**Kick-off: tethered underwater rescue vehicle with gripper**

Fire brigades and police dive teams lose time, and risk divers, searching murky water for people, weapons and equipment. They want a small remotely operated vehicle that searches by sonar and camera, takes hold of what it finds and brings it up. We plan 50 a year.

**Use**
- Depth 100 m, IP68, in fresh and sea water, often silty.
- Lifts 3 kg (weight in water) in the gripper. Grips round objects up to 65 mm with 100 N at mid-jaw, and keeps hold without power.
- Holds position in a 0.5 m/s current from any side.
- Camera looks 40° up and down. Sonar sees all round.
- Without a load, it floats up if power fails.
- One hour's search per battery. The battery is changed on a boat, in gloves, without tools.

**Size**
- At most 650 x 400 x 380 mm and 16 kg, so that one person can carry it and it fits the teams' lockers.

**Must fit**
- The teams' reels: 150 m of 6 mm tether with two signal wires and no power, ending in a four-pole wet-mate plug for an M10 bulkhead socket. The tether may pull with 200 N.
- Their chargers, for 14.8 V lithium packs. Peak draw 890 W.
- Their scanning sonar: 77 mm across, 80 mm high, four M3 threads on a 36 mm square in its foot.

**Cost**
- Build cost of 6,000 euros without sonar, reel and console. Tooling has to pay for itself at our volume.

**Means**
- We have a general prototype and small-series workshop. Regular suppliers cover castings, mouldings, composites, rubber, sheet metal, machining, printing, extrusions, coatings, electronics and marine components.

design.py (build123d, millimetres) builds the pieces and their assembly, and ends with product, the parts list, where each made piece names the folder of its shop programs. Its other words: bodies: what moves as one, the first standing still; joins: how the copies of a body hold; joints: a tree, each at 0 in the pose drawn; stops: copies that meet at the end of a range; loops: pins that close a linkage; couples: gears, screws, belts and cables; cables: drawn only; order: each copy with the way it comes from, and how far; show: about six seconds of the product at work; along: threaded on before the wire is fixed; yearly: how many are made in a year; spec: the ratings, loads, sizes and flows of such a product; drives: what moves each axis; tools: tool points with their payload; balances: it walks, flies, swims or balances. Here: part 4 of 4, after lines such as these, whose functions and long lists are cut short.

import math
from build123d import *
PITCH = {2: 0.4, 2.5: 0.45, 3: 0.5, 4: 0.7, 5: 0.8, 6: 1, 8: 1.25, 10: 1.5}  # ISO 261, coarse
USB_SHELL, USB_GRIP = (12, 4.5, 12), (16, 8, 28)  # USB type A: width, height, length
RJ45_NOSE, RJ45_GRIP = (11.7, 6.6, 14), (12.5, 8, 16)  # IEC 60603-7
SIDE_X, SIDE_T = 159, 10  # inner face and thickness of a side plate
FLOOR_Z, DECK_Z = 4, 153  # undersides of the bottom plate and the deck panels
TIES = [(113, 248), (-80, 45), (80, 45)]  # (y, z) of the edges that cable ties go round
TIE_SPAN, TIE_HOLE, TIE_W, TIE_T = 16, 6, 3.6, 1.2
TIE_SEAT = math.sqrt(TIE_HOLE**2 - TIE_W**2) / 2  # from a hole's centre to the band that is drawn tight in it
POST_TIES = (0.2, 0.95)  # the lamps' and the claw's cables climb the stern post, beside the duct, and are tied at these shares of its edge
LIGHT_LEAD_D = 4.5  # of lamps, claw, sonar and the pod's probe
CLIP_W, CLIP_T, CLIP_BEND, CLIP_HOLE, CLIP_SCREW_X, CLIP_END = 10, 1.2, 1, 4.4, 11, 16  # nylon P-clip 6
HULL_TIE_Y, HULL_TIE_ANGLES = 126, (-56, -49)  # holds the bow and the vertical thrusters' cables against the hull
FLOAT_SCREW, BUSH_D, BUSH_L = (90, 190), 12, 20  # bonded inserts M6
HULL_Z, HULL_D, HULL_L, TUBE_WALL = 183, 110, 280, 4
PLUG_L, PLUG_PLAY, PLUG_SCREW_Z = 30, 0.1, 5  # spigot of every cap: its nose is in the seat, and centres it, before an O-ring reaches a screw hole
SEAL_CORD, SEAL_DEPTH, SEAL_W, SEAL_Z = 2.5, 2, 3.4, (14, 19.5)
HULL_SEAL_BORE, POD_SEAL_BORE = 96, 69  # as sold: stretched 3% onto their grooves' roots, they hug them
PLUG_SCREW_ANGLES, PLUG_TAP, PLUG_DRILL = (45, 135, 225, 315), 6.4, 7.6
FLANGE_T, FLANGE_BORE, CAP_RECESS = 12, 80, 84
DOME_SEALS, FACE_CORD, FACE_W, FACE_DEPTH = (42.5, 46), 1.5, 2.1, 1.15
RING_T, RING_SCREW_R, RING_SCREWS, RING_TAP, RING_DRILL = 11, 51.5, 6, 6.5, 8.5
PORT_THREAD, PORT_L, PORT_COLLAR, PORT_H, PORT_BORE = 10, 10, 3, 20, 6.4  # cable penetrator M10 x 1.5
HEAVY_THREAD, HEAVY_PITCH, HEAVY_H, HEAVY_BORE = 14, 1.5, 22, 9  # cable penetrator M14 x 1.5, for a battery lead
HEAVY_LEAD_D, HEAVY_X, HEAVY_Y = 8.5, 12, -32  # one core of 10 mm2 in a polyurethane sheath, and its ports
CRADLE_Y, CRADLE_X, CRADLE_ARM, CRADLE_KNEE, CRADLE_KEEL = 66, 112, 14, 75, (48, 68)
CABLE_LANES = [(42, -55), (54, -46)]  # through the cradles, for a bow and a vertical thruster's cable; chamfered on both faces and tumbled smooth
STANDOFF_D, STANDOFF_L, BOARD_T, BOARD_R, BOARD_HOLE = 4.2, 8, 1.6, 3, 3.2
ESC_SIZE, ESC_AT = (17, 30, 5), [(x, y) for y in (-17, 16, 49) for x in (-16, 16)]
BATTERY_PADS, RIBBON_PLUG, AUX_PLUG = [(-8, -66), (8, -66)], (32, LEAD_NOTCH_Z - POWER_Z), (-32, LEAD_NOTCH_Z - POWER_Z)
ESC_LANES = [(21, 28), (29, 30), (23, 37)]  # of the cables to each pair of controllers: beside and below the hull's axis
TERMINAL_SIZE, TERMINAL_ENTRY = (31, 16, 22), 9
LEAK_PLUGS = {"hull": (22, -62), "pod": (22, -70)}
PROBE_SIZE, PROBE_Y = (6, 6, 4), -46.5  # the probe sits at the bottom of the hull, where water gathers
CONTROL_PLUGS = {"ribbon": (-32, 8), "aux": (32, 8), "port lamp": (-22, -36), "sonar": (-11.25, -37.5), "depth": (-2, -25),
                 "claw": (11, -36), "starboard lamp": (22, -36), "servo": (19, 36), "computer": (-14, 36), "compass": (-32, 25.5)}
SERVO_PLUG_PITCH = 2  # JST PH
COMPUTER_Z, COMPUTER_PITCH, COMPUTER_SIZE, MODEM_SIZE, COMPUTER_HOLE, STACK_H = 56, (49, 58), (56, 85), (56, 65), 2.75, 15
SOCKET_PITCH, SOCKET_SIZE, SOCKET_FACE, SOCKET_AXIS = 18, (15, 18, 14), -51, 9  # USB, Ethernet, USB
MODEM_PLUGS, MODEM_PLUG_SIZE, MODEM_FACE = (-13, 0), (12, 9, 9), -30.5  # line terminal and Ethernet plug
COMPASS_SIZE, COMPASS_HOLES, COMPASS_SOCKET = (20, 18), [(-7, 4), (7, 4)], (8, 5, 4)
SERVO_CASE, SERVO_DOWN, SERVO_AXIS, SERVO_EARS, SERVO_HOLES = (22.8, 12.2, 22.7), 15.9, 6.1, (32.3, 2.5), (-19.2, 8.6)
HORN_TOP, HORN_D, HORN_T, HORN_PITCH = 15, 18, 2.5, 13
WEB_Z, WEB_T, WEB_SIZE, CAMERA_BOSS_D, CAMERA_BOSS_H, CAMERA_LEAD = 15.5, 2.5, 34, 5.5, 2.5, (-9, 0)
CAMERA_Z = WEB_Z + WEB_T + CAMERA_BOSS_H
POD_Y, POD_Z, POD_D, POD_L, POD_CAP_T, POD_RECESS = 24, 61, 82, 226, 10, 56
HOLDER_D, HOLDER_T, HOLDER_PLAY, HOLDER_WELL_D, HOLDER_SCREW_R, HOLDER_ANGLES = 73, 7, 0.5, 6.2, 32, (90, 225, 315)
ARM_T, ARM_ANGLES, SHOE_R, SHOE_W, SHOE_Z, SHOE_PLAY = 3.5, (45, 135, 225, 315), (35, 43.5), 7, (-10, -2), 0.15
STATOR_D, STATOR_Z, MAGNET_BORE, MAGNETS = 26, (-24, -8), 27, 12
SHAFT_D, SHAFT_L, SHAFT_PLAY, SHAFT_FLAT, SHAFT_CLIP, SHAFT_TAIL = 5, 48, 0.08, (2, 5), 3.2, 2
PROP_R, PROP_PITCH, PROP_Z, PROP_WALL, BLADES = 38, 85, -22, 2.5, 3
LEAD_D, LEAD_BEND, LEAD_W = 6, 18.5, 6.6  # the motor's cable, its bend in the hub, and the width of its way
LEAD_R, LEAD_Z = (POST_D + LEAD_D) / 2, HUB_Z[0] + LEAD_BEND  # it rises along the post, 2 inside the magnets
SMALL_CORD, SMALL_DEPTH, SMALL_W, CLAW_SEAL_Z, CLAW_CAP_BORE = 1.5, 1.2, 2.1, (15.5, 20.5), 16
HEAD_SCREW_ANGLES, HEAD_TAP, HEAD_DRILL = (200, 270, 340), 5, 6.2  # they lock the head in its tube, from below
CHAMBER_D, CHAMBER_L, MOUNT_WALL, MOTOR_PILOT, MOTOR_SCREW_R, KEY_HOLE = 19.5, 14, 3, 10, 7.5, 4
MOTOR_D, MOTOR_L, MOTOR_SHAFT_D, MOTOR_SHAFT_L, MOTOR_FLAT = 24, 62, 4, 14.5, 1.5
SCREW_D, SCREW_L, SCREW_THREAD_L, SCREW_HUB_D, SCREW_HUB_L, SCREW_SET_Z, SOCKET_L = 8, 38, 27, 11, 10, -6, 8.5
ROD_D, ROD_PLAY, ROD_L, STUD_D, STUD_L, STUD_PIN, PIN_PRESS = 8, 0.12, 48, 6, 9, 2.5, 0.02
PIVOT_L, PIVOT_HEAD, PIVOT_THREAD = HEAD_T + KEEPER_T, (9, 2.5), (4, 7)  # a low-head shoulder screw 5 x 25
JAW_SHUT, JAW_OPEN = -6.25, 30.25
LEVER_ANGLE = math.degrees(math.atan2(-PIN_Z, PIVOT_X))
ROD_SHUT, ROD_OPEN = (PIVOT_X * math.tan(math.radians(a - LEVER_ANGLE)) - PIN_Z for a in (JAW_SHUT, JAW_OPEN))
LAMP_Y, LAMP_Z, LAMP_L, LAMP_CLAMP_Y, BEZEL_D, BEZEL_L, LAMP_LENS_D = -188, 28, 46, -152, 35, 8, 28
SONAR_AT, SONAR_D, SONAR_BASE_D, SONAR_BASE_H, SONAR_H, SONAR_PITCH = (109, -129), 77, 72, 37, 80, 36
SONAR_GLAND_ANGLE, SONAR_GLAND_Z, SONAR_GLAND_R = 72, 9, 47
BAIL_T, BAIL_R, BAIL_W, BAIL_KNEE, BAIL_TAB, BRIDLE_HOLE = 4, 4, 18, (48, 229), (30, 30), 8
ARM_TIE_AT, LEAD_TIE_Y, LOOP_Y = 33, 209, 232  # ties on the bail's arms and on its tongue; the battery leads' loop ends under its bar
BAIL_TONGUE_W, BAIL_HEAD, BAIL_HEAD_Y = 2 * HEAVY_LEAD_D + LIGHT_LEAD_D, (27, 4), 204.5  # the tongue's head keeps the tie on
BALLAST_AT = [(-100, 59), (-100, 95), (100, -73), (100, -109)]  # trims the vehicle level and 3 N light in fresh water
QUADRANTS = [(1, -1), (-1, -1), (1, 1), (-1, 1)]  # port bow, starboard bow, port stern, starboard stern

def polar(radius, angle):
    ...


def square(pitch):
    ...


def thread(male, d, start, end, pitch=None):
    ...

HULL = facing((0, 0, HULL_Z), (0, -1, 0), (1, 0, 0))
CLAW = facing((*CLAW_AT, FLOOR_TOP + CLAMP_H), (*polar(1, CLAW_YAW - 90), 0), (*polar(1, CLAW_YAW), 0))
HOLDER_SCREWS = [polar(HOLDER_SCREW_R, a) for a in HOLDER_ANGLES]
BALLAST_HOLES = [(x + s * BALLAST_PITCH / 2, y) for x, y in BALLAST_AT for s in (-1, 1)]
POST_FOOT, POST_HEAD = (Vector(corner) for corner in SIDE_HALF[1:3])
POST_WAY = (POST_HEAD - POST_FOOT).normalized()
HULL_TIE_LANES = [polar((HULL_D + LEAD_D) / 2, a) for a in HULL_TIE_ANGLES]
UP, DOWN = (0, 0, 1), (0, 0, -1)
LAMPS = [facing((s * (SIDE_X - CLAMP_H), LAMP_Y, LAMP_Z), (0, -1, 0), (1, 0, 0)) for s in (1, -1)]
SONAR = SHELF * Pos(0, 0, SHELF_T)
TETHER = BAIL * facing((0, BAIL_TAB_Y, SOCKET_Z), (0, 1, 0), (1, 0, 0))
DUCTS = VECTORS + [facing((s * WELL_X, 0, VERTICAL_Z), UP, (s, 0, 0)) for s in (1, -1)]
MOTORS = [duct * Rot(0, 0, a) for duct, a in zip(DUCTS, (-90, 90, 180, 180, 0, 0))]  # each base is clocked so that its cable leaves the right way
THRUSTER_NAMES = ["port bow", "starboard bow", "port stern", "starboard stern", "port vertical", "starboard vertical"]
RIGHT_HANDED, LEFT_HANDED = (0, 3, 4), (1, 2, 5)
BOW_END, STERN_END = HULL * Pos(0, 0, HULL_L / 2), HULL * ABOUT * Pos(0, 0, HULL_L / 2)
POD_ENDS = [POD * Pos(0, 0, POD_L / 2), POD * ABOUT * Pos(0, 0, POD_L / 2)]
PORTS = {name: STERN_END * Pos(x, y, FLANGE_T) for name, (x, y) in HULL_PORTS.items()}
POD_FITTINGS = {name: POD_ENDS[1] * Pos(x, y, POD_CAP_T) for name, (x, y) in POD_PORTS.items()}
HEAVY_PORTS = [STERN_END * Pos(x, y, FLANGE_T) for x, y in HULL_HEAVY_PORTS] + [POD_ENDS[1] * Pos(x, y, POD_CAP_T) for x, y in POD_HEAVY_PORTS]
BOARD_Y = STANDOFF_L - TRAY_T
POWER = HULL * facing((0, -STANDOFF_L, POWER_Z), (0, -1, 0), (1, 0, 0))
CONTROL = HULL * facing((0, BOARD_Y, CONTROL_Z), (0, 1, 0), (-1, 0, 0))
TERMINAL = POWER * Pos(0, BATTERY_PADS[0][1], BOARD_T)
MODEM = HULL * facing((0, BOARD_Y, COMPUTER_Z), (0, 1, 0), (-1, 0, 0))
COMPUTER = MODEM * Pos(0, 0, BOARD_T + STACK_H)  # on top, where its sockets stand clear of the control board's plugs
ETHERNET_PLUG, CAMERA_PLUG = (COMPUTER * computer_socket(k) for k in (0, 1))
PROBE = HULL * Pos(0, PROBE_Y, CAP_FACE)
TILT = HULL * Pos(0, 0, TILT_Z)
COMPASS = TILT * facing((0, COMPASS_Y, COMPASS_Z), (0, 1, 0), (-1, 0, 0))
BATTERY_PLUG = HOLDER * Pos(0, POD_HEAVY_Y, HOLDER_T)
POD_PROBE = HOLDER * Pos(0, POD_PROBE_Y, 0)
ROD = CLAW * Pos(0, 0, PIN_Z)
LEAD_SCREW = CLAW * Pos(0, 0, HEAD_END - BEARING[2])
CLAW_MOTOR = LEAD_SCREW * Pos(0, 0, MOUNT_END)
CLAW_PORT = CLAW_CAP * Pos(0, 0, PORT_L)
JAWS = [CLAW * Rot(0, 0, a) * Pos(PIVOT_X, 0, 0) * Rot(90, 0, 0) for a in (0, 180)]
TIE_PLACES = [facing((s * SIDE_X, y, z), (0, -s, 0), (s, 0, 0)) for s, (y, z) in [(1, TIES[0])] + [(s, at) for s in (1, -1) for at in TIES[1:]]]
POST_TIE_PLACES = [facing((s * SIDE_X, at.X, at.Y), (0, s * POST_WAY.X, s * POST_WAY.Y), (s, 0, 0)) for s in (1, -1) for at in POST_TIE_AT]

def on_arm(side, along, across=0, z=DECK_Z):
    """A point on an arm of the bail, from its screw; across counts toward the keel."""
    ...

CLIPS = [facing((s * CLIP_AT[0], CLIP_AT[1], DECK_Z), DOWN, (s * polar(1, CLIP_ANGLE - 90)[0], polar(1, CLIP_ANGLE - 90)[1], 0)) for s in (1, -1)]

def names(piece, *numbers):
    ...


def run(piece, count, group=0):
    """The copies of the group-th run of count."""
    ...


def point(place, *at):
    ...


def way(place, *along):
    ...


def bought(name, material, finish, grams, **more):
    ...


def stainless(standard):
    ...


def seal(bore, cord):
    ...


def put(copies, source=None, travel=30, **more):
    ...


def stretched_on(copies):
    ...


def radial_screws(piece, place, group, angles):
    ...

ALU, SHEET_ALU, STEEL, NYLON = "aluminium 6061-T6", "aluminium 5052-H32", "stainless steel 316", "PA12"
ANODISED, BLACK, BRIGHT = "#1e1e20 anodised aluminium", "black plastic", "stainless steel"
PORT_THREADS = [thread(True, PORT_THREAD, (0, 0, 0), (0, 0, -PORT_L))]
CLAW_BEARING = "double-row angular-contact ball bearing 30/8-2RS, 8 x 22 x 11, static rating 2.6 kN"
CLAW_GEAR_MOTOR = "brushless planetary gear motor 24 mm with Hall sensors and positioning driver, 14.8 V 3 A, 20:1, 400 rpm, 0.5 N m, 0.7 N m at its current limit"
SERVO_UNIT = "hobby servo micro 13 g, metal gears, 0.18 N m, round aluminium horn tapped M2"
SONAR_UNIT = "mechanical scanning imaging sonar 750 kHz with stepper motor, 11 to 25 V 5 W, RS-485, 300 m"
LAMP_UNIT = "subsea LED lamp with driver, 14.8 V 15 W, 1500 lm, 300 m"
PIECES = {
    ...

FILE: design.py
    "Relief valve": bought("pressure relief valve M10 x 1.5, opens outward at 1 bar, with vent and vacuum test port, 300 m", ALU, ANODISED, 9, threads=PORT_THREADS),
    "Leak probe": bought("sponge-tip leak sensor, self-adhesive, two leads", "cellulose sponge on FR4", "pale yellow foam", 0.3),
    "Battery pack": bought("lithium-ion battery pack 4S5P 14.8 V 14 Ah 90 A with built-in 70 A fuse, keyed socket, keyway, protection and balancing board, thermistor and enable input",
                           "lithium-ion cells in a moulded carrier and shrink sleeve", "blue plastic", 1035),
    "Battery plug": bought("battery plug, panel-mounting, keyed, 2 poles of 80 A for 10 mm2 and 2 signal poles", "pa6, glass-filled, with brass contacts", BLACK, 18),
    "Battery terminal": bought("screw terminal block, solder-down, 2 poles, 16 mm2, 76 A", "pa6 with brass clamps", "green plastic", 32),
    "Locking cord": bought("enclosure locking cord 2 x 250 with pull tab, nylon", "PA6", "red plastic", 1.2, flexible=True),
    "Speed controller": bought("brushless speed controller module 7 to 26 V 30 A, reversing, solder-down, with screw terminal for the motor", "FR4", "blue plastic", 7),
    "Video computer": bought("single-board computer 85 x 56, 5 V 2 A, H.264, Ethernet", "FR4", "green", 50),
    "Tether modem": bought("Ethernet-over-two-wires modem board 65 x 56, 5 V 2 W", "FR4", "blue", 32),
    "Ethernet plug": bought("RJ45 plug, moulded on the modem's lead", "PC", "blue plastic", 3),
    "Camera plug": bought("USB plug, USB-A, moulded on the camera's lead", "PVC", BLACK, 6),
    "Compass": bought("three-axis magnetometer module 20 x 18, 3.3 V 1 mA, I2C, with keyed socket", "FR4", "blue", 1.8),
    "Tilt servo": bought(SERVO_UNIT, "pa6, glass-filled", BLACK, 12.7),
    "Servo horn": bought(SERVO_UNIT, ALU, "aluminium", 1.9, threads=[thread(False, 2, (x, 0, HORN_TOP), (x, 0, HORN_TOP - HORN_T)) for x in (-HORN_PITCH / 2, HORN_PITCH / 2)]),
    "Camera": bought("low-light board camera 1080p 30 frames/s, USB 5 V 1 W, M12 lens", "FR4", BLACK, 14),
    "Lamp body": bought(LAMP_UNIT, ALU, ANODISED, 88),
    "Lamp lens": bought(LAMP_UNIT, "glass", "white plastic", 10),  # frosted glass
    "Sonar base": bought(SONAR_UNIT, ALU, ANODISED, 330, threads=[thread(False, 3, (x, y, 0), (x, y, 7)) for x, y in square(SONAR_PITCH)]),
    "Sonar cap": bought(SONAR_UNIT, "polyurethane, oil-filled", BLACK, 140),
    "Sonar transducer": bought(SONAR_UNIT, "piezoceramic in polyurethane", BLACK, 40),
    "Claw motor": bought(CLAW_GEAR_MOTOR, "steel", "steel", 120, threads=[thread(False, 2, (*polar(MOTOR_SCREW_R, a), 0), (*polar(MOTOR_SCREW_R, a), -4.5)) for a in (60, 180, 300)]),
    "Claw motor shaft": bought(CLAW_GEAR_MOTOR, "steel", "steel", 2),
    "Bearing outer ring": bought(CLAW_BEARING, "bearing steel 100Cr6", "steel", 14),
    "Bearing inner ring": bought(CLAW_BEARING, "bearing steel 100Cr6", "steel", 6),
    "Rod wiper": bought("rod wiper 8 x 14 x 4, NBR lip in a stainless case, press-in", "rubber NBR", "black rubber", 0.8),
    "Rod bush": bought("plain sleeve bush 8 x 12 x 8, plastic", "acetal (POM)", "white plastic", 0.7),
    "Shaft clip": stainless(f"DIN6799 {SHAFT_CLIP}"),
    "Cable tie": bought("cable tie 3.6 x 140, nylon, 180 N", "PA6", "white plastic", 0.5, flexible=True),
    **{piece: bought("cable tie 3.6 x 140, nylon, 180 N", "PA6", BLACK, 0.5, flexible=True) for piece in ("Post tie", "Bail tie", "Lead tie")},
    "Hull tie": bought("cable tie 3.6 x 450, nylon, 180 N", "PA6", BLACK, 1.6, flexible=True),
    "Cable clip": bought("nylon P-clip 6 mm, 10 wide, M4, black", "PA6", BLACK, 0.7),
    "Float insert": bought("bonding insert M6, 12 x 20, knurled", STEEL, BRIGHT, 13, threads=[thread(False, 6, (0, 0, 0), (0, 0, BUSH_L))]),
    "Float washer": bought("large washer 6.4 x 18 x 1.6, A4", STEEL, BRIGHT, 2.8),
    "Thruster washer": bought("large washer 3.2 x 9 x 0.8, A4", STEEL, BRIGHT, 0.35),
    "Jaw pivot": bought("shoulder screw 5 x 25, M4, low head, A4", STEEL, BRIGHT, 5.6, threads=[thread(True, 4, (0, 0, -PIVOT_L), (0, 0, -PIVOT_L - PIVOT_THREAD[1]))]),
    "Stack spacer": bought("male-female hexagon standoff M2.5 x 15 + 6, 5 across flats, brass", "brass", "brass", 2.8,
                           threads=[thread(True, 2.5, (0, 0, 0), (0, 0, -6)), thread(False, 2.5, (0, 0, STACK_H), (0, 0, STACK_H - 5))]),
    "Frame insert": {"bought": "INSERT M5x10"},
    "Duct insert": {"bought": "INSERT M3x5"},
    "Standoff": {"bought": "STANDOFF M3x8"},
    "Computer standoff": {"bought": "STANDOFF M2.5x8"},
    "Hull seal": seal(HULL_SEAL_BORE, SEAL_CORD),  # this and the next are drawn stretched, as fitted
    "Pod seal": seal(POD_SEAL_BORE, SEAL_CORD),
    "Inner dome seal": seal(2 * DOME_SEALS[0] - FACE_CORD, FACE_CORD),
    "Outer dome seal": seal(2 * DOME_SEALS[1] - FACE_CORD, FACE_CORD),
    "Port seal": seal(PORT_THREAD, FACE_CORD),
    "Battery port seal": seal(HEAVY_THREAD, FACE_CORD),
    "Claw seal": seal(25, SMALL_CORD),
    "Rod seal": seal(ROD_D, SEAL_CORD),
    "Inner rod seal": seal(ROD_D, SMALL_CORD),
    # Machine screws, set screws, the bearing's nut and the motor mount's thread have a dry locking patch, as liquid locker would craze ducts and dome.
    # Wet threads in aluminium get barrier paste, the lead screw grease.
    **{piece: stainless(standard) for piece, standard in {
        "Frame screw": "ISO7380 M5x20", "Float screw": "ISO7380 M6x30", "Cradle screw": "ISO7380 M5x25", "Strap screw": "ISO4762 M4x12",
        "Saddle screw": "ISO7380 M5x20", "Ballast screw": "ISO7380 M5x20", "Clamp screw": "ISO7380 M5x20", "Pinch screw": "ISO4762 M4x16",
        "Clinch nut": "CLINCH M5", "Bracket screw": "ISO7380 M5x16", "Sonar screw": "ISO10642 M3x10", "Socket nut": "ISO4035 M10",
        "Deck thruster screw": "ISO7380 M3x20", "Side thruster screw": "ISO7380 M3x16", "Arm screw": "TAPPING 2.9x9.5", "Collar screw": "ISO4026 M3x4",
        "Propeller screw": "ISO7380 M3x8", "Nose screw": "TAPPING 2.9x13", "Hull screw": "ISO10642 M3x8", "Ring screw": "ISO4762 M3x16",
        "Tray screw": "ISO4762 M3x8", "Board screw": "ISO7380 M3x6", "Computer screw": "ISO7380 M2.5x6", "Foot screw": "TAPPING 2.9x9.5",
        "Servo screw": "ISO4762 M2x8", "Servo nut": "ISO4032 M2", "Horn screw": "ISO4762 M2x5", "Camera screw": "TAPPING 2.2x6.5",
        "Pod screw": "ISO10642 M3x8", "Motor screw": "ISO4762 M2x6", "Coupling screw": "ISO4026 M3x4", "Nut pin": "ISO2338 2.5x12",
        "Cross pin": "ISO2338 4x18", "Pivot nut": "ISO10511 M4", "Bearing nut": "ISO4035 M8", "Head screw": "ISO10642 M3x6",
        "Tray arm screw": "ISO4762 M3x12", "Compass screw": "TAPPING 2.2x6.5", "Holder screw": "ISO4762 M3x12", "Plug screw": "TAPPING 2.9x9.5",
        "Clip screw": "TAPPING 3.9x13", "Grille screw": "TAPPING 2.9x16"}.items()},
}


def propeller_copy(k):
    return f"Right propeller-{RIGHT_HANDED.index(k) + 1}" if k in RIGHT_HANDED else f"Left propeller-{LEFT_HANDED.index(k) + 1}"


def thruster_steps(k):
    n, place = k + 1, MOTORS[k]
    nose, tail = way(place, 0, 0, 1), way(place, 0, 0, -1)
    return {"group": f"thruster {n}", "steps": [
        put(f"Motor base-{n}"),
        {"group": f"post {n}", "steps": [put(f"Bearing post-{n}"), put(f"Rotor bush-{2 * n - 1}", nose), put(f"Rotor bush-{2 * n}", tail)]},
        put(f"@post {n}", nose, 45), put(f"Stator-{n}", tail),
        {"group": f"rotor {n}", "steps": [put(f"Rotor shaft-{n}"), put(f"Rotor base-{n}", tail), put(f"Shaft clip-{n}", way(place, -1, 0, 0), 10), put(f"Magnet ring-{n}", nose, 50)]},
        put(f"@rotor {n}", tail, 60), put(f"Shaft collar-{n}", nose), put(f"Collar screw-{n}", way(place, 1, 0, 0), 20),
        put(propeller_copy(k), tail, 45), put(run("Propeller screw", 2, k), tail), put(f"Nose cone-{n}", nose), put(run("Nose screw", 2, k), nose, 40),
        {"group": f"duct {n}", "steps": [put(f"Duct-{n}"), put(run("Duct insert", 4, k), way(DUCTS[k], 1, 0, 0), 10)]},
        put(f"@duct {n}", tail, 60), *radial_screws("Arm screw", DUCTS[k], k, ARM_ANGLES),
        put(f"Outlet grille-{n}", tail), put(run("Grille screw", 4, k), tail)]}


BOW, STERN, PORT, STARBOARD = (0, -1, 0), (0, 1, 0), (1, 0, 0), (-1, 0, 0)
TIPS, HEEL, CLAW_SIDE = way(CLAW, 0, 0, 1), way(CLAW, 0, 0, -1), way(CLAW, 1, 0, 0)

CLAW_STEPS = [
    put("Claw head-1"), stretched_on(run("Claw seal", 2)), *(put(copy, TIPS, 55) for copy in ("Inner rod seal-1", "Rod bush-1", "Rod seal-1", "Rod wiper-1")),
    {"group": "claw drive", "steps": [
        put("Motor mount-1"), put(["Claw motor-1", "Claw motor shaft-1"], HEEL), put(run("Motor screw", 3), TIPS, 45),
        {"group": "lead screw", "steps": [put("Lead screw-1"), put(["Bearing outer ring-1", "Bearing inner ring-1"], TIPS, 40), put("Bearing nut-1", TIPS)]},
        put("@lead screw", TIPS, 40), put("Coupling screw-1", CLAW_SIDE, 20),
        {"group": "push rod", "steps": [put("Push rod-1"), put("Lead nut-1", HEEL), put("Nut pin-1", UP, 20)]},
        put("@push rod", TIPS)]},
    put("@claw drive", HEEL, 110), put("Claw tube-1", HEEL, 170), *radial_screws("Head screw", CLAW, 0, HEAD_SCREW_ANGLES),
    {"group": "claw cap", "steps": [put("Claw cap-1"), stretched_on(run("Claw seal", 2, 1)), put("Port seal-18", HEEL, 10), put("Penetrator-14", HEEL)]},
    put("@claw cap", HEEL, 40), *(step for n, side in ((1, 1), (2, -1)) for step in (
        {"group": f"jaw {n}", "steps": [put(f"Jaw-{n}"), *(put(bush, way(JAWS[n - 1], 0, 0, s), 10) for bush, s in zip(run("Jaw bush", 2, n - 1), (1, -1)))]},
        put(f"@jaw {n}", way(CLAW, side, 0, 0), 40))),
    put(run("Jaw pivot", 2), UP, 40), put("Cross pin-1", DOWN), put("Pin keeper-1", DOWN, 15), put(run("Pivot nut", 2), DOWN, 15),
    put(run("Tube clamp", 2), HEEL, 150), put(run("Pinch screw", 2), UP)]

# The penetrators are tightened with a slotted socket that passes over the cable, the inner ring first.
RACK_STEPS = [
    put("Rear cap-1"), stretched_on(run("Hull seal", 2, 1)), put(run("Port seal", len(PORTS)) + run("Battery port seal", 2), STERN, 10),
    put([*run("Penetrator", 12), *run("Battery penetrator", 2), "Vent plug-1", "Depth sensor-1"], STERN),
    put(run("Tray arm", 2), BOW), put(run("Tray arm screw", 4), BOW, 15), put("Leak probe-1", BOW, 15),
    {"group": "tray", "steps": [put("Tray-1"), put(run("Standoff", 4) + run("Computer standoff", 4), DOWN, 15), put(names("Standoff", *range(5, 11)), UP, 15)]},
    put("@tray", UP), put(run("Tray screw", 4), UP, 15),
    {"group": "power board", "steps": [put("Power board-1"), put([*run("Speed controller", 6), "Battery terminal-1"], DOWN, 15)]},
    put("@power board", DOWN), put(run("Board screw", 6), DOWN, 15), put(["Control board-1", "Tether modem-1"], UP), put(run("Stack spacer", 4), UP),
    put("Video computer-1", UP), put(names("Board screw", *range(7, 11)) + run("Computer screw", 4), UP, 15), put(["Ethernet plug-1", "Camera plug-1"], STERN, 20),
    {"group": "camera", "steps": [
        put("Camera bracket-1"), put(["Tilt servo-1", "Servo horn-1"], PORT), put(run("Servo screw", 2), PORT, 8), put(run("Servo nut", 2), STARBOARD, 8),
        put("Camera cradle-1", PORT, 45), put(run("Horn screw", 2), PORT, 15), put("Camera-1", BOW), put(run("Camera screw", 4), BOW),
        put("Compass-1", UP), put(run("Compass screw", 2), UP, 15)]},
    put("@camera", UP, 60), put(run("Foot screw", 2), DOWN, 15)]

# The hull goes in last but for the float. Every lead is first passed through its penetrator, bare or with its crimped contacts, and then put into its terminal
# or plug housing; the sonar and the tether socket lie by on their leads until the float is on. The tube is then slid aft over the rack, and strapped down.
# For service its tie is cut, it is lifted from its cradles and pried off the rear cap, and the rack is laid on them with its cables connected.
HULL_STEPS = [
    put("Hull tube-1"),
    {"group": "dome", "steps": [put("Dome flange-1"), stretched_on(run("Hull seal", 2)), put(["Inner dome seal-1", "Outer dome seal-1"], BOW, 10),
                                put("Dome-1", BOW), put("Dome ring-1", BOW, 60), put(run("Ring screw", RING_SCREWS), BOW)]},
    put("@dome", BOW, 40), *radial_screws("Hull screw", BOW_END, 0, PLUG_SCREW_ANGLES),
    {"group": "rack", "steps": RACK_STEPS}, put("@rack", STERN, 350), *radial_screws("Hull screw", STERN_END, 1, PLUG_SCREW_ANGLES)]

# The pack is never charged in the pod. The relief valve's vent is opened and the cord drawn out by its tab; the rear cap is pulled off by its lip,
# which unplugs it, and swung aside on its leads, and the pack slides out aft.
POD_STEPS = [
    put("Pod tube-1"), put("Pack rail-1", STERN, 200),
    {"group": "pod front", "steps": [put("Pod front cap-1"), stretched_on(run("Pod seal", 2)), put("Pack cushion-1", STERN, 15)]},
    put("@pod front", BOW, 40), *radial_screws("Pod screw", POD_ENDS[0], 0, PLUG_SCREW_ANGLES),
    put("Battery pack-1", STERN, 200),
    {"group": "pod rear", "steps": [
        put("Pod rear cap-1"), stretched_on(run("Pod seal", 2, 1)), put(names("Port seal", 15, 16, 17) + run("Battery port seal", 2, 1), STERN, 10),
        put(["Penetrator-13", *run("Battery penetrator", 2, 1), "Relief valve-1", "Power switch-1"], STERN), put(["Plug holder-1", "Leak probe-2"], BOW),
        put(run("Holder screw", len(HOLDER_SCREWS)), BOW), put("Battery plug-1", BOW), put(run("Plug screw", 2), BOW)]},
    put("@pod rear", STERN, 60), put("Locking cord-1", in_place="threaded")]


def frame_inserts(side, deck):
    """The inserts in the bottom plate, or in the deck panels, of side 0 (port) or 1."""
    return run("Frame insert", 4, 2 * side + deck)


PANEL_INSERTS = [[frame_inserts(k % 2, 1)[k // 2 + j] for j in (0, 2)] for k in range(4)]

DECK_STEPS = [
    put(run("Hull cradle", 2)), *(step for k in range(4) for step in (
        {"group": f"panel {k + 1}", "steps": [put(f"Deck panel-{k + 1}"), put(PANEL_INSERTS[k], (QUADRANTS[k][0], 0, 0), 15)]},
        put(f"@panel {k + 1}", UP), put(run("Cradle screw", 2, k), UP),
        thruster_steps(k), put(f"@thruster {k + 1}", DOWN, 40), put(run("Thruster washer", 4, k), UP, 10), put(run("Deck thruster screw", 4, k), UP))),
    put(run("Cable clip", 2), DOWN, 15), put(run("Clip screw", 2), DOWN, 15)]


def side_group(k):
    inboard, outboard = ((-1) ** (k + 1), 0, 0), ((-1) ** k, 0, 0)
    return {"group": f"side {k + 1}", "steps": [
        put(f"Side plate-{k + 1}"), thruster_steps(4 + k), put(f"@thruster {5 + k}", inboard),
        put(run("Thruster washer", 4, 4 + k), outboard, 10), put(run("Side thruster screw", 4, k), outboard),
        {"group": f"lamp {k + 1}", "steps": [put([f"Lamp body-{k + 1}", f"Lamp lens-{k + 1}"]), put(f"Tube clamp-{k + 3}", STERN, 40), put(f"Pinch screw-{k + 3}", inboard)]},
        put(f"@lamp {k + 1}", inboard), put(run("Clamp screw", 2, 2 + k), outboard)]}


ORDER = [
    put("Bottom plate-1"), put(frame_inserts(0, 0), PORT, 15), put(frame_inserts(1, 0), STARBOARD, 15),
    put(run("Ballast", len(BALLAST_AT)), UP), put(run("Ballast screw", len(BALLAST_HOLES)), DOWN),
    {"group": "claw", "steps": CLAW_STEPS}, put("@claw", UP, 60), put(run("Clamp screw", 4), DOWN),
    put(run("Pod saddle", 2), UP), put(run("Saddle screw", 4), DOWN), {"group": "pod", "steps": POD_STEPS}, put("@pod", UP, 60),
    put(run("Pod strap", 2), UP, 80), put(run("Strap screw", 4, 1), UP),
    {"group": "deck", "steps": DECK_STEPS}, side_group(0), side_group(1),
    put("@side 1", PORT, 110), put(run("Frame screw", 4, 0), PORT), put("@deck", UP, 220), put(run("Frame screw", 4, 1), PORT),
    put("@side 2", STARBOARD, 110), put(run("Frame screw", 8, 1), STARBOARD),
    {"group": "hull", "steps": HULL_STEPS}, put("@hull", UP, 130), put("Hull tie-1", in_place="tied"), put(run("Hull strap", 2), UP, 100), put(run("Strap screw", 4), UP),
    {"group": "float", "steps": [put("Float-1"), put(run("Float insert", 4), DOWN)]}, put("@float", UP, 100),
    put(run("Float washer", 2), DOWN, 10), put(run("Float screw", 2), DOWN, 35),
    {"group": "bail", "steps": [put("Tether bail-1"), put("Tether socket-1", STERN), put("Socket nut-1", BOW, 15)]},
    put("@bail", STERN, 60), put(run("Float screw", 2, 1), DOWN, 35),
    {"group": "sonar", "steps": [put("Sonar bracket-1"), put(run("Clinch nut", 2), STARBOARD, 10), put(["Sonar base-1", "Sonar cap-1", "Sonar transducer-1"], UP),
                                 put(run("Sonar screw", 4), DOWN, 15)]},
    put("@sonar", UP, 50), put(run("Bracket screw", 2), PORT),
    put([*run("Cable tie", len(TIE_PLACES)), *run("Post tie", len(POST_TIE_PLACES)), *run("Bail tie", 2), "Lead tie-1"], in_place="tied")]

JOINS = [
    *([insert, "Bottom plate-1", "press"] for side in (0, 1) for insert in frame_inserts(side, 0)),
    *([insert, f"Deck panel-{k + 1}", "press"] for k in range(4) for insert in PANEL_INSERTS[k]),
    *([insert, "Float-1", "glue"] for insert in run("Float insert", 4)),
    *([copy, "Sonar bracket-1", "press"] for copy in run("Clinch nut", 2)),
    *([copy, "Tray-1", "press"] for copy in run("Standoff", 10) + run("Computer standoff", 4)),
    *([copy, "Power board-1", "solder"] for copy in (*run("Speed controller", 6), "Battery terminal-1")),
    *([copy, "Video computer-1", "snap"] for copy in ("Ethernet plug-1", "Camera plug-1")),
    *([copy, "Hull tube-1", "clamp"] for copy in run("Hull strap", 2)),
    *([copy, "Pod tube-1", "clamp"] for copy in run("Pod strap", 2)),
    *([f"Tube clamp-{n}", held, "clamp"] for n, held in enumerate(["Claw tube-1", "Claw tube-1", "Lamp body-1", "Lamp body-2"], 1)),
    *([f"Cable tie-{n}", f"Side plate-{side}", "tie"] for n, side in enumerate((1, 1, 1, 2, 2), 1)),
    *([copy, f"Side plate-{k + 1}", "tie"] for k in range(2) for copy in run("Post tie", len(POST_TIES), k)),
    *([copy, "Tether bail-1", "tie"] for copy in (*run("Bail tie", 2), "Lead tie-1")), ["Hull tie-1", "Hull tube-1", "tie"],
    *(join for k in range(6) for join in (
        *([insert, f"Duct-{k + 1}", "press"] for insert in run("Duct insert", 4, k)),
        *([bush, f"Bearing post-{k + 1}", "press"] for bush in run("Rotor bush", 2, k)), [f"Bearing post-{k + 1}", f"Motor base-{k + 1}", "glue"],
        [f"Stator-{k + 1}", f"Bearing post-{k + 1}", "glue"], [f"Magnet ring-{k + 1}", f"Rotor base-{k + 1}", "glue"], [f"Rotor shaft-{k + 1}", f"Rotor base-{k + 1}", "press"])),
    ["Pack rail-1", "Pod tube-1", "glue"], ["Pack cushion-1", "Pod front cap-1", "glue"],
    ["Leak probe-1", "Rear cap-1", "glue"], ["Leak probe-2", "Pod rear cap-1", "glue"],
    ["Rod bush-1", "Claw head-1", "press"], ["Rod wiper-1", "Claw head-1", "press"],
    *([bush, f"Jaw-{k + 1}", "press"] for k in range(2) for bush in run("Jaw bush", 2, k)),  # the fork keeps them in by their flanges
    ["Nut pin-1", "Lead nut-1", "press"],  # dry; the head's bore keeps it in
]

TURNS = 360 / PITCH[SCREW_D]  # degrees of the lead screw for a millimetre of the rod
PROPELLERS = [f"{name} propeller" for name in THRUSTER_NAMES]


def thrust(*turns):
    return {joint: (1 if k in RIGHT_HANDED else -1) * 360 * t for k, (joint, t) in enumerate(zip(PROPELLERS, turns))}


def cable(d, corners, radius=None, bodies=("frame", "frame"), finish="black rubber"):
    """Straight runs between corners, joined by arcs."""
    points, radius = [Vector(c) for c in corners], radius or 3.2 * d
    ways = [(b - a).normalized() for a, b in zip(points, points[1:])]
    stations = [(points[0], ways[0])]
    for corner, before, after in zip(points[1:], ways, ways[1:]):
        reach = radius * math.tan(math.radians(before.get_angle(after)) / 2)
        stations += [(corner - before * reach, before), (corner + after * reach, after)]
    stations.append((points[-1], ways[-1]))
    stations = [s for k, s in enumerate(stations) if k == 0 or (s[0] - stations[k - 1][0]).length > 0.5]
    return {"d": d, "finish": finish, "through": [[bodies[k == len(stations) - 1], [round(v, 2) for v in at], [round(v, 4) for v in to]] for k, (at, to) in enumerate(stations)]}


def behind(port, y):
    """The point at y on a port's axis."""
    return port.position.X, y, port.position.Z


def thruster_cable(k, outside, row):
    """From the stator to its port, and under the tray to the controller in that row."""
    side, port = math.copysign(1, MOTORS[k].position.X), PORTS[THRUSTER_NAMES[k]]
    x, y = ESC_AT[2 * row + (side > 0)]
    end = Vector(point(POWER, x, y - ESC_SIZE[1] / 2 + 4, BOARD_T + ESC_SIZE[2]))
    lane_x, lane_z = side * ESC_LANES[row][0], HULL_Z - ESC_LANES[row][1]
    inside = [behind(port, 132), (lane_x, 80, lane_z), (lane_x, end.Y + 20, lane_z), end]
    return cable(LEAD_D, [point(MOTORS[k], -LEAD_R, 0, STATOR_Z[1]), point(MOTORS[k], -LEAD_R, 0, LEAD_Z), *outside, behind(port, outside[-1][1]), *inside], LEAD_BEND)


def to_control(name, apex):
    x, y = CONTROL_PLUGS[name]
    return [behind(PORTS[name], apex), behind(PORTS[name], 132), point(CONTROL, x, y - 22, 24), point(CONTROL, x, y, 24), point(CONTROL, x, y, BOARD_T)]


def stern_post_run(side, lane):
    """Up the side plate's stern post, inboard under the deck panel, and along the bail's arm; lane: 0 alone, -1 or 1 beside another cable."""
    x, aside, under = side * (SIDE_X - LIGHT_LEAD_D / 2 - 0.5), lane * (LIGHT_LEAD_D + 1) / 2, DECK_Z - BAIL_T - LIGHT_LEAD_D / 2
    inset = (TIE_SPAN - TIE_SEAT) / 2 + aside
    post = [(x, POST_FOOT.X + ((z - POST_FOOT.Y) * POST_WAY.X - inset) / POST_WAY.Y, z) for z in (TIES[-1][1] - TIE_SPAN / 2 + aside, under)]
    return post + [on_arm(side, ARM_TIE_AT + along, aside, under) for along in (-14, 11)]


def lamp_cable(k, name, lane):
    s, run = (1, -1)[k], stern_post_run((1, -1)[k], lane)
    return cable(LIGHT_LEAD_D, [point(LAMPS[k], 0, 0, -LAMP_L - 12), point(LAMPS[k], 0, 0, -LAMP_L - 20), (run[0][0], -92, run[0][2]), *run,
                                (s * 35, 209, run[-1][2]), *to_control(name, 209)])


def claw_cable():
    """Its slack stands in a loop behind the float's notch, above the bail."""
    run = stern_post_run(-1, -1)
    return cable(LIGHT_LEAD_D, [point(CLAW_MOTOR, 0, 0, -MOTOR_L), point(CLAW_PORT, 0, 0, 32), (run[0][0], 62, run[0][2]), *run,
                                (-23, 215, run[-1][2]), (-23, 215, 178), (-52, 215, 202), (-50, 215, 225), (-18, 215, 225), *to_control("claw", 195)])


def pod_loop(pod_port, hull_port):
    """Tied under the bail's tongue; below the tie lies the slack on which the pod's rear cap comes off."""
    x, z = math.copysign((BAIL_TONGUE_W - HEAVY_LEAD_D) / 2, pod_port.position.X), DECK_Z - BAIL_T - HEAVY_LEAD_D / 2
    return [behind(pod_port, 176), (x, LOOP_Y, pod_port.position.Z), (x, LOOP_Y, z), (x, 198, z), behind(hull_port, 180)]


def probe_loop():
    """Between the battery leads, through their tie."""
    z = DECK_Z - BAIL_T - HEAVY_LEAD_D / 2
    return [behind(POD_FITTINGS["probe"], 196), (0, LOOP_Y, 88), (0, LOOP_Y, z - 15), (0, LOOP_Y - 15, z), (0, 195, z), behind(PORTS["pod"], 181)]


def battery_lead(k, finish):
    hull, pod, x = HEAVY_PORTS[k], HEAVY_PORTS[2 + k], BATTERY_PADS[k][0]
    return cable(HEAVY_LEAD_D, [point(pod, 0, 0, -POD_CAP_T - PLUG_L), *pod_loop(pod, hull), behind(hull, 110),
                                point(TERMINAL, x, -22, TERMINAL_ENTRY), point(TERMINAL, x, 3 - TERMINAL_SIZE[1] / 2, TERMINAL_ENTRY)], 26, finish=finish)


def servo_wire(k, finish):
    """Ground, supply and signal lie side by side."""
    (x, y), aside = CONTROL_PLUGS["servo"], 1.3 * k
    return cable(1.2, [*(point(CONTROL, x + SERVO_PLUG_PITCH * k, y, z) for z in (BOARD_T, 13)), point(MODEM, 34 + 1.2 * aside, -55, 12), point(MODEM, 33 + aside, 40, 10),
                       point(TILT, -12 - aside, 16, -31), point(TILT, -12 - aside, 0, -24), point(TILT, -12 - aside, 0, SERVO_AXIS - SERVO_CASE[0])], finish=finish)


def switch_wire(k, finish):
    """From the pod's switch to a signal pole of the battery plug."""
    switch, pole = POD_FITTINGS["switch"], (0, 2 * k)
    return cable(1.5, [point(switch, 0, 2 * k, -PORT_L), point(switch, 0, 2 * k, -PORT_L - 4), point(BATTERY_PLUG, 0, 2 * k - 12, -HOLDER_T - 12),
                       point(BATTERY_PLUG, *pole, -HOLDER_T - 5), point(BATTERY_PLUG, *pole, -HOLDER_T)], finish=finish)


def probe_wires(k, finish):
    """One core each: of the hull's probe, of the pod's probe in the pod, and of the pod's probe in the hull."""
    (x, y), (pod_x, pod_y), gland = LEAK_PLUGS["hull"], LEAK_PLUGS["pod"], POD_FITTINGS["probe"]
    return [cable(1, corners, finish=finish) for corners in (
        [point(POWER, x + k, y, BOARD_T), point(POWER, x + k, y, 12 + k), point(HULL, 40 + k, -22 - k, -66), point(HULL, 32 + k, -36 - 1.2 * k, -96),
         point(PROBE, k, 0, 16), point(PROBE, k, 0, PROBE_SIZE[2])],
        [point(POD_PROBE, k, PROBE_SIZE[1] / 2, 2), point(gland, -k, 0, -POD_CAP_T - PLUG_L - 2), point(gland, -k, 0, -PORT_L)],
        [point(PORTS["pod"], -k, 0, -FLANGE_T), point(HULL, k, -16, -125), point(HULL, k, -8, -90), point(POWER, 12 + k, pod_y - 18, 1),
         point(POWER, pod_x + k, pod_y - 8, 11), point(POWER, pod_x + k, pod_y, 11), point(POWER, pod_x + k, pod_y, BOARD_T)])]


def in_lane(side, lane, y):
    return side * lane[0], y, HULL_Z + lane[1]


def past_hull_tie(side, n):
    """From lane n of the rear cradle through the hull's tie."""
    return [in_lane(side, CABLE_LANES[n], CRADLE_Y + 14), *(in_lane(side, HULL_TIE_LANES[n], HULL_TIE_Y + y) for y in (-10, 10))]


def bow_run(k):
    s = QUADRANTS[k][0]
    return [point(MOTORS[k], -LEAD_R - 50, 0, LEAD_Z), in_lane(s, CABLE_LANES[0], -85), *past_hull_tie(s, 0), (s * 32, 193, 121)]


def stern_run(k):
    """Straight up from the hub, and aft through the clip under the deck panel."""
    clip = Vector(point(CLIPS[k - 2], 0, 0, LEAD_D / 2 + CLIP_T))
    rise = Vector(*point(MOTORS[k], -LEAD_R, 0, LEAD_Z)[:2], clip.Z)
    return [tuple(rise), tuple(clip + (clip - rise))]


def vertical_run(k):
    """Down between hull and well, then aft through the cradle."""
    x, _, z = point(MOTORS[k], -LEAD_R - 40, 0, LEAD_Z)
    s = math.copysign(1, x)
    return [(x, 0, z), (x, 38, z), (x, 38, HULL_Z - 8), in_lane(s, CABLE_LANES[1], 38), *past_hull_tie(s, 1), (s * 39, 202, 139)]

# Supply rails:
#   14.8 V, 60 A: cells -> 70 A fuse and protection board, both in the pack -> its socket -> battery plug -> two 10 mm2 leads -> terminal on the power board. The switch on the pod works the pack's enable input.
#     Six speed controllers, 30 A each -> one three-core cable to each thruster, 14 A at most; the controller keeps the pack under 60 A and under 890 W.
#   14.8 V, 8 A with the pack at 12 V: 15 A fuse on the power board -> auxiliary lead -> control board. There each outboard cable has a fast fuse in a clip:
#     2 A -> lamp switch -> each lamp, 1.3 A. 5 A -> claw plug (supply and PWM) -> driver in the claw's motor, 3 A. 1 A -> sonar plug (supply and RS-485), 0.4 A.
#     The claw's signal has series resistors and a clamp, the sonar's pair series resistors, suppressors and a transceiver that stands 70 V: both bear a short to the supply.
#     The claw's driver counts the motor's Hall pulses from the shut jaws, and ends the opening short of the stop.
#   5 V, 5 A: converter on the control board -> video computer 2 A (and from it modem 0.4 A and camera 0.2 A), tilt servo 1 A at stall, 3.3 V rail.
#   3.3 V, 0.2 A: regulator on the control board -> microcontroller, attitude sensor, compass, depth sensor, the leak probes of hull and pod.
#   The ribbon takes six PWM signals down, and the shunt's and the probes' readings up. The tether carries data only.
#   Stop: the console's disarm button or a lost link ends all PWM within a second; the pod's switch cuts every rail.
#   A leak only sounds the console's alarm: claw and thrusters go on working, so that the pilot can let go and come up.
#   Both ends of every duct have a grille, and the vehicle is armed in the water only.
CABLES = [
    *(thruster_cable(k, route(k), row) for route, row, pair in ((bow_run, 2, (0, 1)), (stern_run, 1, (2, 3)), (vertical_run, 0, (4, 5))) for k in pair),
    battery_lead(0, "red rubber"), battery_lead(1, "black rubber"),
    cable(LIGHT_LEAD_D, [point(POD_FITTINGS["probe"], 0, 0, -PORT_L), *probe_loop(), point(PORTS["pod"], 0, 0, -FLANGE_T)]),
    lamp_cable(0, "port lamp", 0), lamp_cable(1, "starboard lamp", 1), claw_cable(),
    cable(LIGHT_LEAD_D, [point(SONAR, *polar(r, SONAR_GLAND_ANGLE), SONAR_GLAND_Z) for r in (SONAR_GLAND_R, SONAR_GLAND_R + 15)]
          + [(134, 0, 253), (SIDE_X - 2.75, 66, TIES[0][1] - TIE_SPAN / 2), (SIDE_X - 2.75, 150, TIES[0][1] - TIE_SPAN / 2), (152, 216, 218), *to_control("sonar", 216)]),
    cable(6, [point(TETHER, 0, 0, -PORT_L), point(TETHER, 0, 0, -PORT_L - 14), behind(PORTS["tether"], 186), point(PORTS["tether"], 0, 0, -FLANGE_T)], finish="yellow rubber"),
    cable(2.5, [point(PORTS["tether"], 0, 0, -FLANGE_T), behind(PORTS["tether"], 125), point(MODEM, -5, -150, 17), point(MODEM, -7, -60, 17),
                point(MODEM, MODEM_PLUGS[0], -45, 6), point(MODEM, MODEM_PLUGS[0], MODEM_FACE, 6)], finish="yellow rubber"),  # the tether's twisted pair
    cable(2, [point(PORTS["depth"], 0, 0, -PORT_L), *to_control("depth", 0)[1:]]),
    *(wire for k, finish in ((-1, "red rubber"), (1, "black rubber")) for wire in (switch_wire(k, finish), *probe_wires(k, finish))),
    *(cable(d, [point(POWER, x, y, BOARD_T), point(POWER, x, y, 13), point(POWER, x + s * 13.5, y, 13), point(POWER, x + s * 13.5, y, -STANDOFF_L - BOARD_Y - 13),
                point(POWER, x, y, -STANDOFF_L - BOARD_Y - 13), point(POWER, x, y, -STANDOFF_L - BOARD_Y - BOARD_T)], 6.6, finish=finish)
      for d, (x, y), s, finish in ((1, RIBBON_PLUG, 1, "grey plastic"), (2, AUX_PLUG, -1, "red rubber"))),
    cable(2, [point(CONTROL, *CONTROL_PLUGS["computer"], BOARD_T), point(CONTROL, *CONTROL_PLUGS["computer"], 35), point(COMPUTER, -17, -30, 18.5),
              point(COMPUTER, -24.5, -10, 18), point(COMPUTER, -24.5, -10, BOARD_T + 8)]),
    cable(2, [point(CONTROL, *CONTROL_PLUGS["compass"], BOARD_T), point(CONTROL, *CONTROL_PLUGS["compass"], 20), point(MODEM, -33, 5, 24), point(COMPASS, -24, -28, 0),
              point(COMPASS, 0, -24, 3.6), point(COMPASS, 0, -COMPASS_SIZE[1] / 2, 3.6)]),
    cable(3, [point(ETHERNET_PLUG, 0, 0, RJ45_GRIP[2]), point(ETHERNET_PLUG, 0, 0, RJ45_GRIP[2] + 10), point(MODEM, MODEM_PLUGS[1], SOCKET_FACE - RJ45_GRIP[2] - 10, 6),
              point(MODEM, MODEM_PLUGS[1], MODEM_FACE, 6)], finish="blue plastic"),
    *(cable(1.5, [point(MODEM, 18, y, BOARD_T), point(COMPUTER, 18, y, 0)], finish=finish) for y, finish in ((17, "red rubber"), (20, "black rubber"))),
    servo_wire(-1, "black rubber"), servo_wire(0, "red rubber"), servo_wire(1, "white rubber"),
    cable(2.5, [point(CAMERA_PLUG, 0, 0, USB_GRIP[2]), point(CAMERA_PLUG, 0, 0, USB_GRIP[2] + 9), point(COMPUTER, 3, SOCKET_FACE - USB_GRIP[2] - 9, 19), point(COMPUTER, 3, -20, 19),
                point(COMPUTER, 17, 28, 10), point(TILT, -23, 18, -30), point(TILT, -26, 0, -6), point(TILT, -24, 0, 9),
                point(TILT, CAMERA_LEAD[0], 0, 10), point(TILT, *CAMERA_LEAD, CAMERA_Z)], bodies=("frame", "camera")),
]

product = {
    "name": "Underwater search and rescue vehicle with claw",
    "yearly": 50,
    "pieces": PIECES,
    "bodies": {
        "frame": ["Bottom plate-1"],
        **{joint: [propeller_copy(k), *run("Propeller screw", 2, k), *(f"{piece}-{k + 1}" for piece in ("Magnet ring", "Rotor base", "Rotor shaft", "Shaft clip", "Shaft collar", "Collar screw"))]
           for k, joint in enumerate(PROPELLERS)},
        "camera": ["Servo horn-1", "Camera cradle-1", "Camera-1", *run("Horn screw", 2), *run("Camera screw", 4)],
        "transducer": ["Sonar transducer-1"],
        "lead screw": ["Claw motor shaft-1", "Lead screw-1", "Bearing inner ring-1", "Bearing nut-1", "Coupling screw-1"],
        "push rod": ["Push rod-1", "Lead nut-1", "Nut pin-1", "Cross pin-1"],
        "port jaw": ["Jaw-1", *run("Jaw bush", 2)],
        "starboard jaw": ["Jaw-2", *run("Jaw bush", 2, 1)],
    },
    "joins": JOINS,
    "joints": [
        *({"name": joint, "type": "hinge", "on": "frame", "moves": joint, "at": point(place, 0, 0, PROP_Z), "axis": way(place, 0, 0, 1)} for joint, place in zip(PROPELLERS, MOTORS)),
        {"name": "camera tilt", "type": "hinge", "on": "frame", "moves": "camera", "at": point(TILT), "axis": PORT, "range": [-45, 45]},
        {"name": "sonar scan", "type": "hinge", "on": "frame", "moves": "transducer", "at": point(SONAR, 0, 0, SONAR_BASE_H), "axis": UP},
        {"name": "claw screw", "type": "hinge", "on": "frame", "moves": "lead screw", "at": point(LEAD_SCREW), "axis": TIPS, "range": [-ROD_OPEN * TURNS, -ROD_SHUT * TURNS]},
        {"name": "claw rod", "type": "slide", "on": "frame", "moves": "push rod", "at": point(ROD), "axis": TIPS, "range": [ROD_SHUT, ROD_OPEN]},
        *({"name": jaw, "type": "hinge", "on": "frame", "moves": jaw, "at": point(place), "axis": way(place, 0, 0, -1), "range": [JAW_SHUT, JAW_OPEN]}
          for jaw, place in zip(("port jaw", "starboard jaw"), JAWS)),
    ],
    "couples": [{"follows": "claw rod", "drive": "claw screw", "ratio": -1 / TURNS, "between": ["Lead nut-1", "Lead screw-1"]}],
    "loops": [{"between": [jaw, "push rod"], "type": "slot", "at": point(ROD), "axis": UP, "along": way(place, *polar(1, LEVER_ANGLE), 0)}
              for jaw, place in zip(("port jaw", "starboard jaw"), JAWS)],
    "stops": [{"joint": "claw rod", "at": ROD_SHUT, "between": ["Jaw-1", "Jaw-2"]}, {"joint": "claw rod", "at": ROD_OPEN, "between": ["Lead nut-1", "Claw head-1"]}],
    "drives": [
        *({"joint": joint, "by": [f"Stator-{k + 1}", f"Magnet ring-{k + 1}"], "rated": 0.3, "peak": 0.45, "speed": 18000} for k, joint in enumerate(PROPELLERS)),
        {"joint": "camera tilt", "by": ["Tilt servo-1", "Servo horn-1"], "rated": 0.06, "peak": 0.18, "speed": 400},
        {"joint": "sonar scan", "by": ["Sonar base-1", "Sonar transducer-1"], "rated": 0.03, "peak": 0.05, "speed": 40},
        {"joint": "claw screw", "by": ["Claw motor-1", "Claw motor shaft-1"], "rated": 0.5, "peak": 0.7, "speed": 2400},
    ],
    "tools": [{"on": "Claw head-1", "at": point(CLAW, 0, 0, 45), "payload_kg": 3}],  # weight in water, lifted on thrust; the vehicle then hangs nose down, like all of its class
    "balances": True,  # it swims; on land it stands on its side plates
    "cables": CABLES,
    "order": ORDER,
    "show": [
        {"move": {**thrust(0, 0, 0, 0, -4, -4), "sonar scan": 50, "camera tilt": -40}, "light": True, "seconds": 1.3},
        {"move": {**thrust(4, 4, -4, -4, -4, -4), "sonar scan": 110, "camera tilt": 40, "claw screw": -ROD_OPEN * TURNS}, "seconds": 1.6},
        {"move": {**thrust(6, 6, -6, -6, -4, -4), "sonar scan": 170, "claw screw": -ROD_SHUT * TURNS}, "seconds": 1.6},
        {"move": {**thrust(3, 3, -3, -3, 2, 2), "sonar scan": 230, "camera tilt": 0}, "seconds": 1.5},
    ],
    "spec": {"grams": 14000, "volts": 14.8, "watts": 890, "ip": 68,
             "work": [{"drive": "claw screw", "by": "motor", "out": "port jaw", "travel": JAW_OPEN - JAW_SHUT, "newtons": 4500, "rated": 500}],
             "loads": [{"on": "Claw head-1", "newtons": 30, "way": DOWN, "at": point(CLAW, 0, 0, 45)}, {"on": "Tether socket-1", "newtons": 200, "way": STERN}]},
}
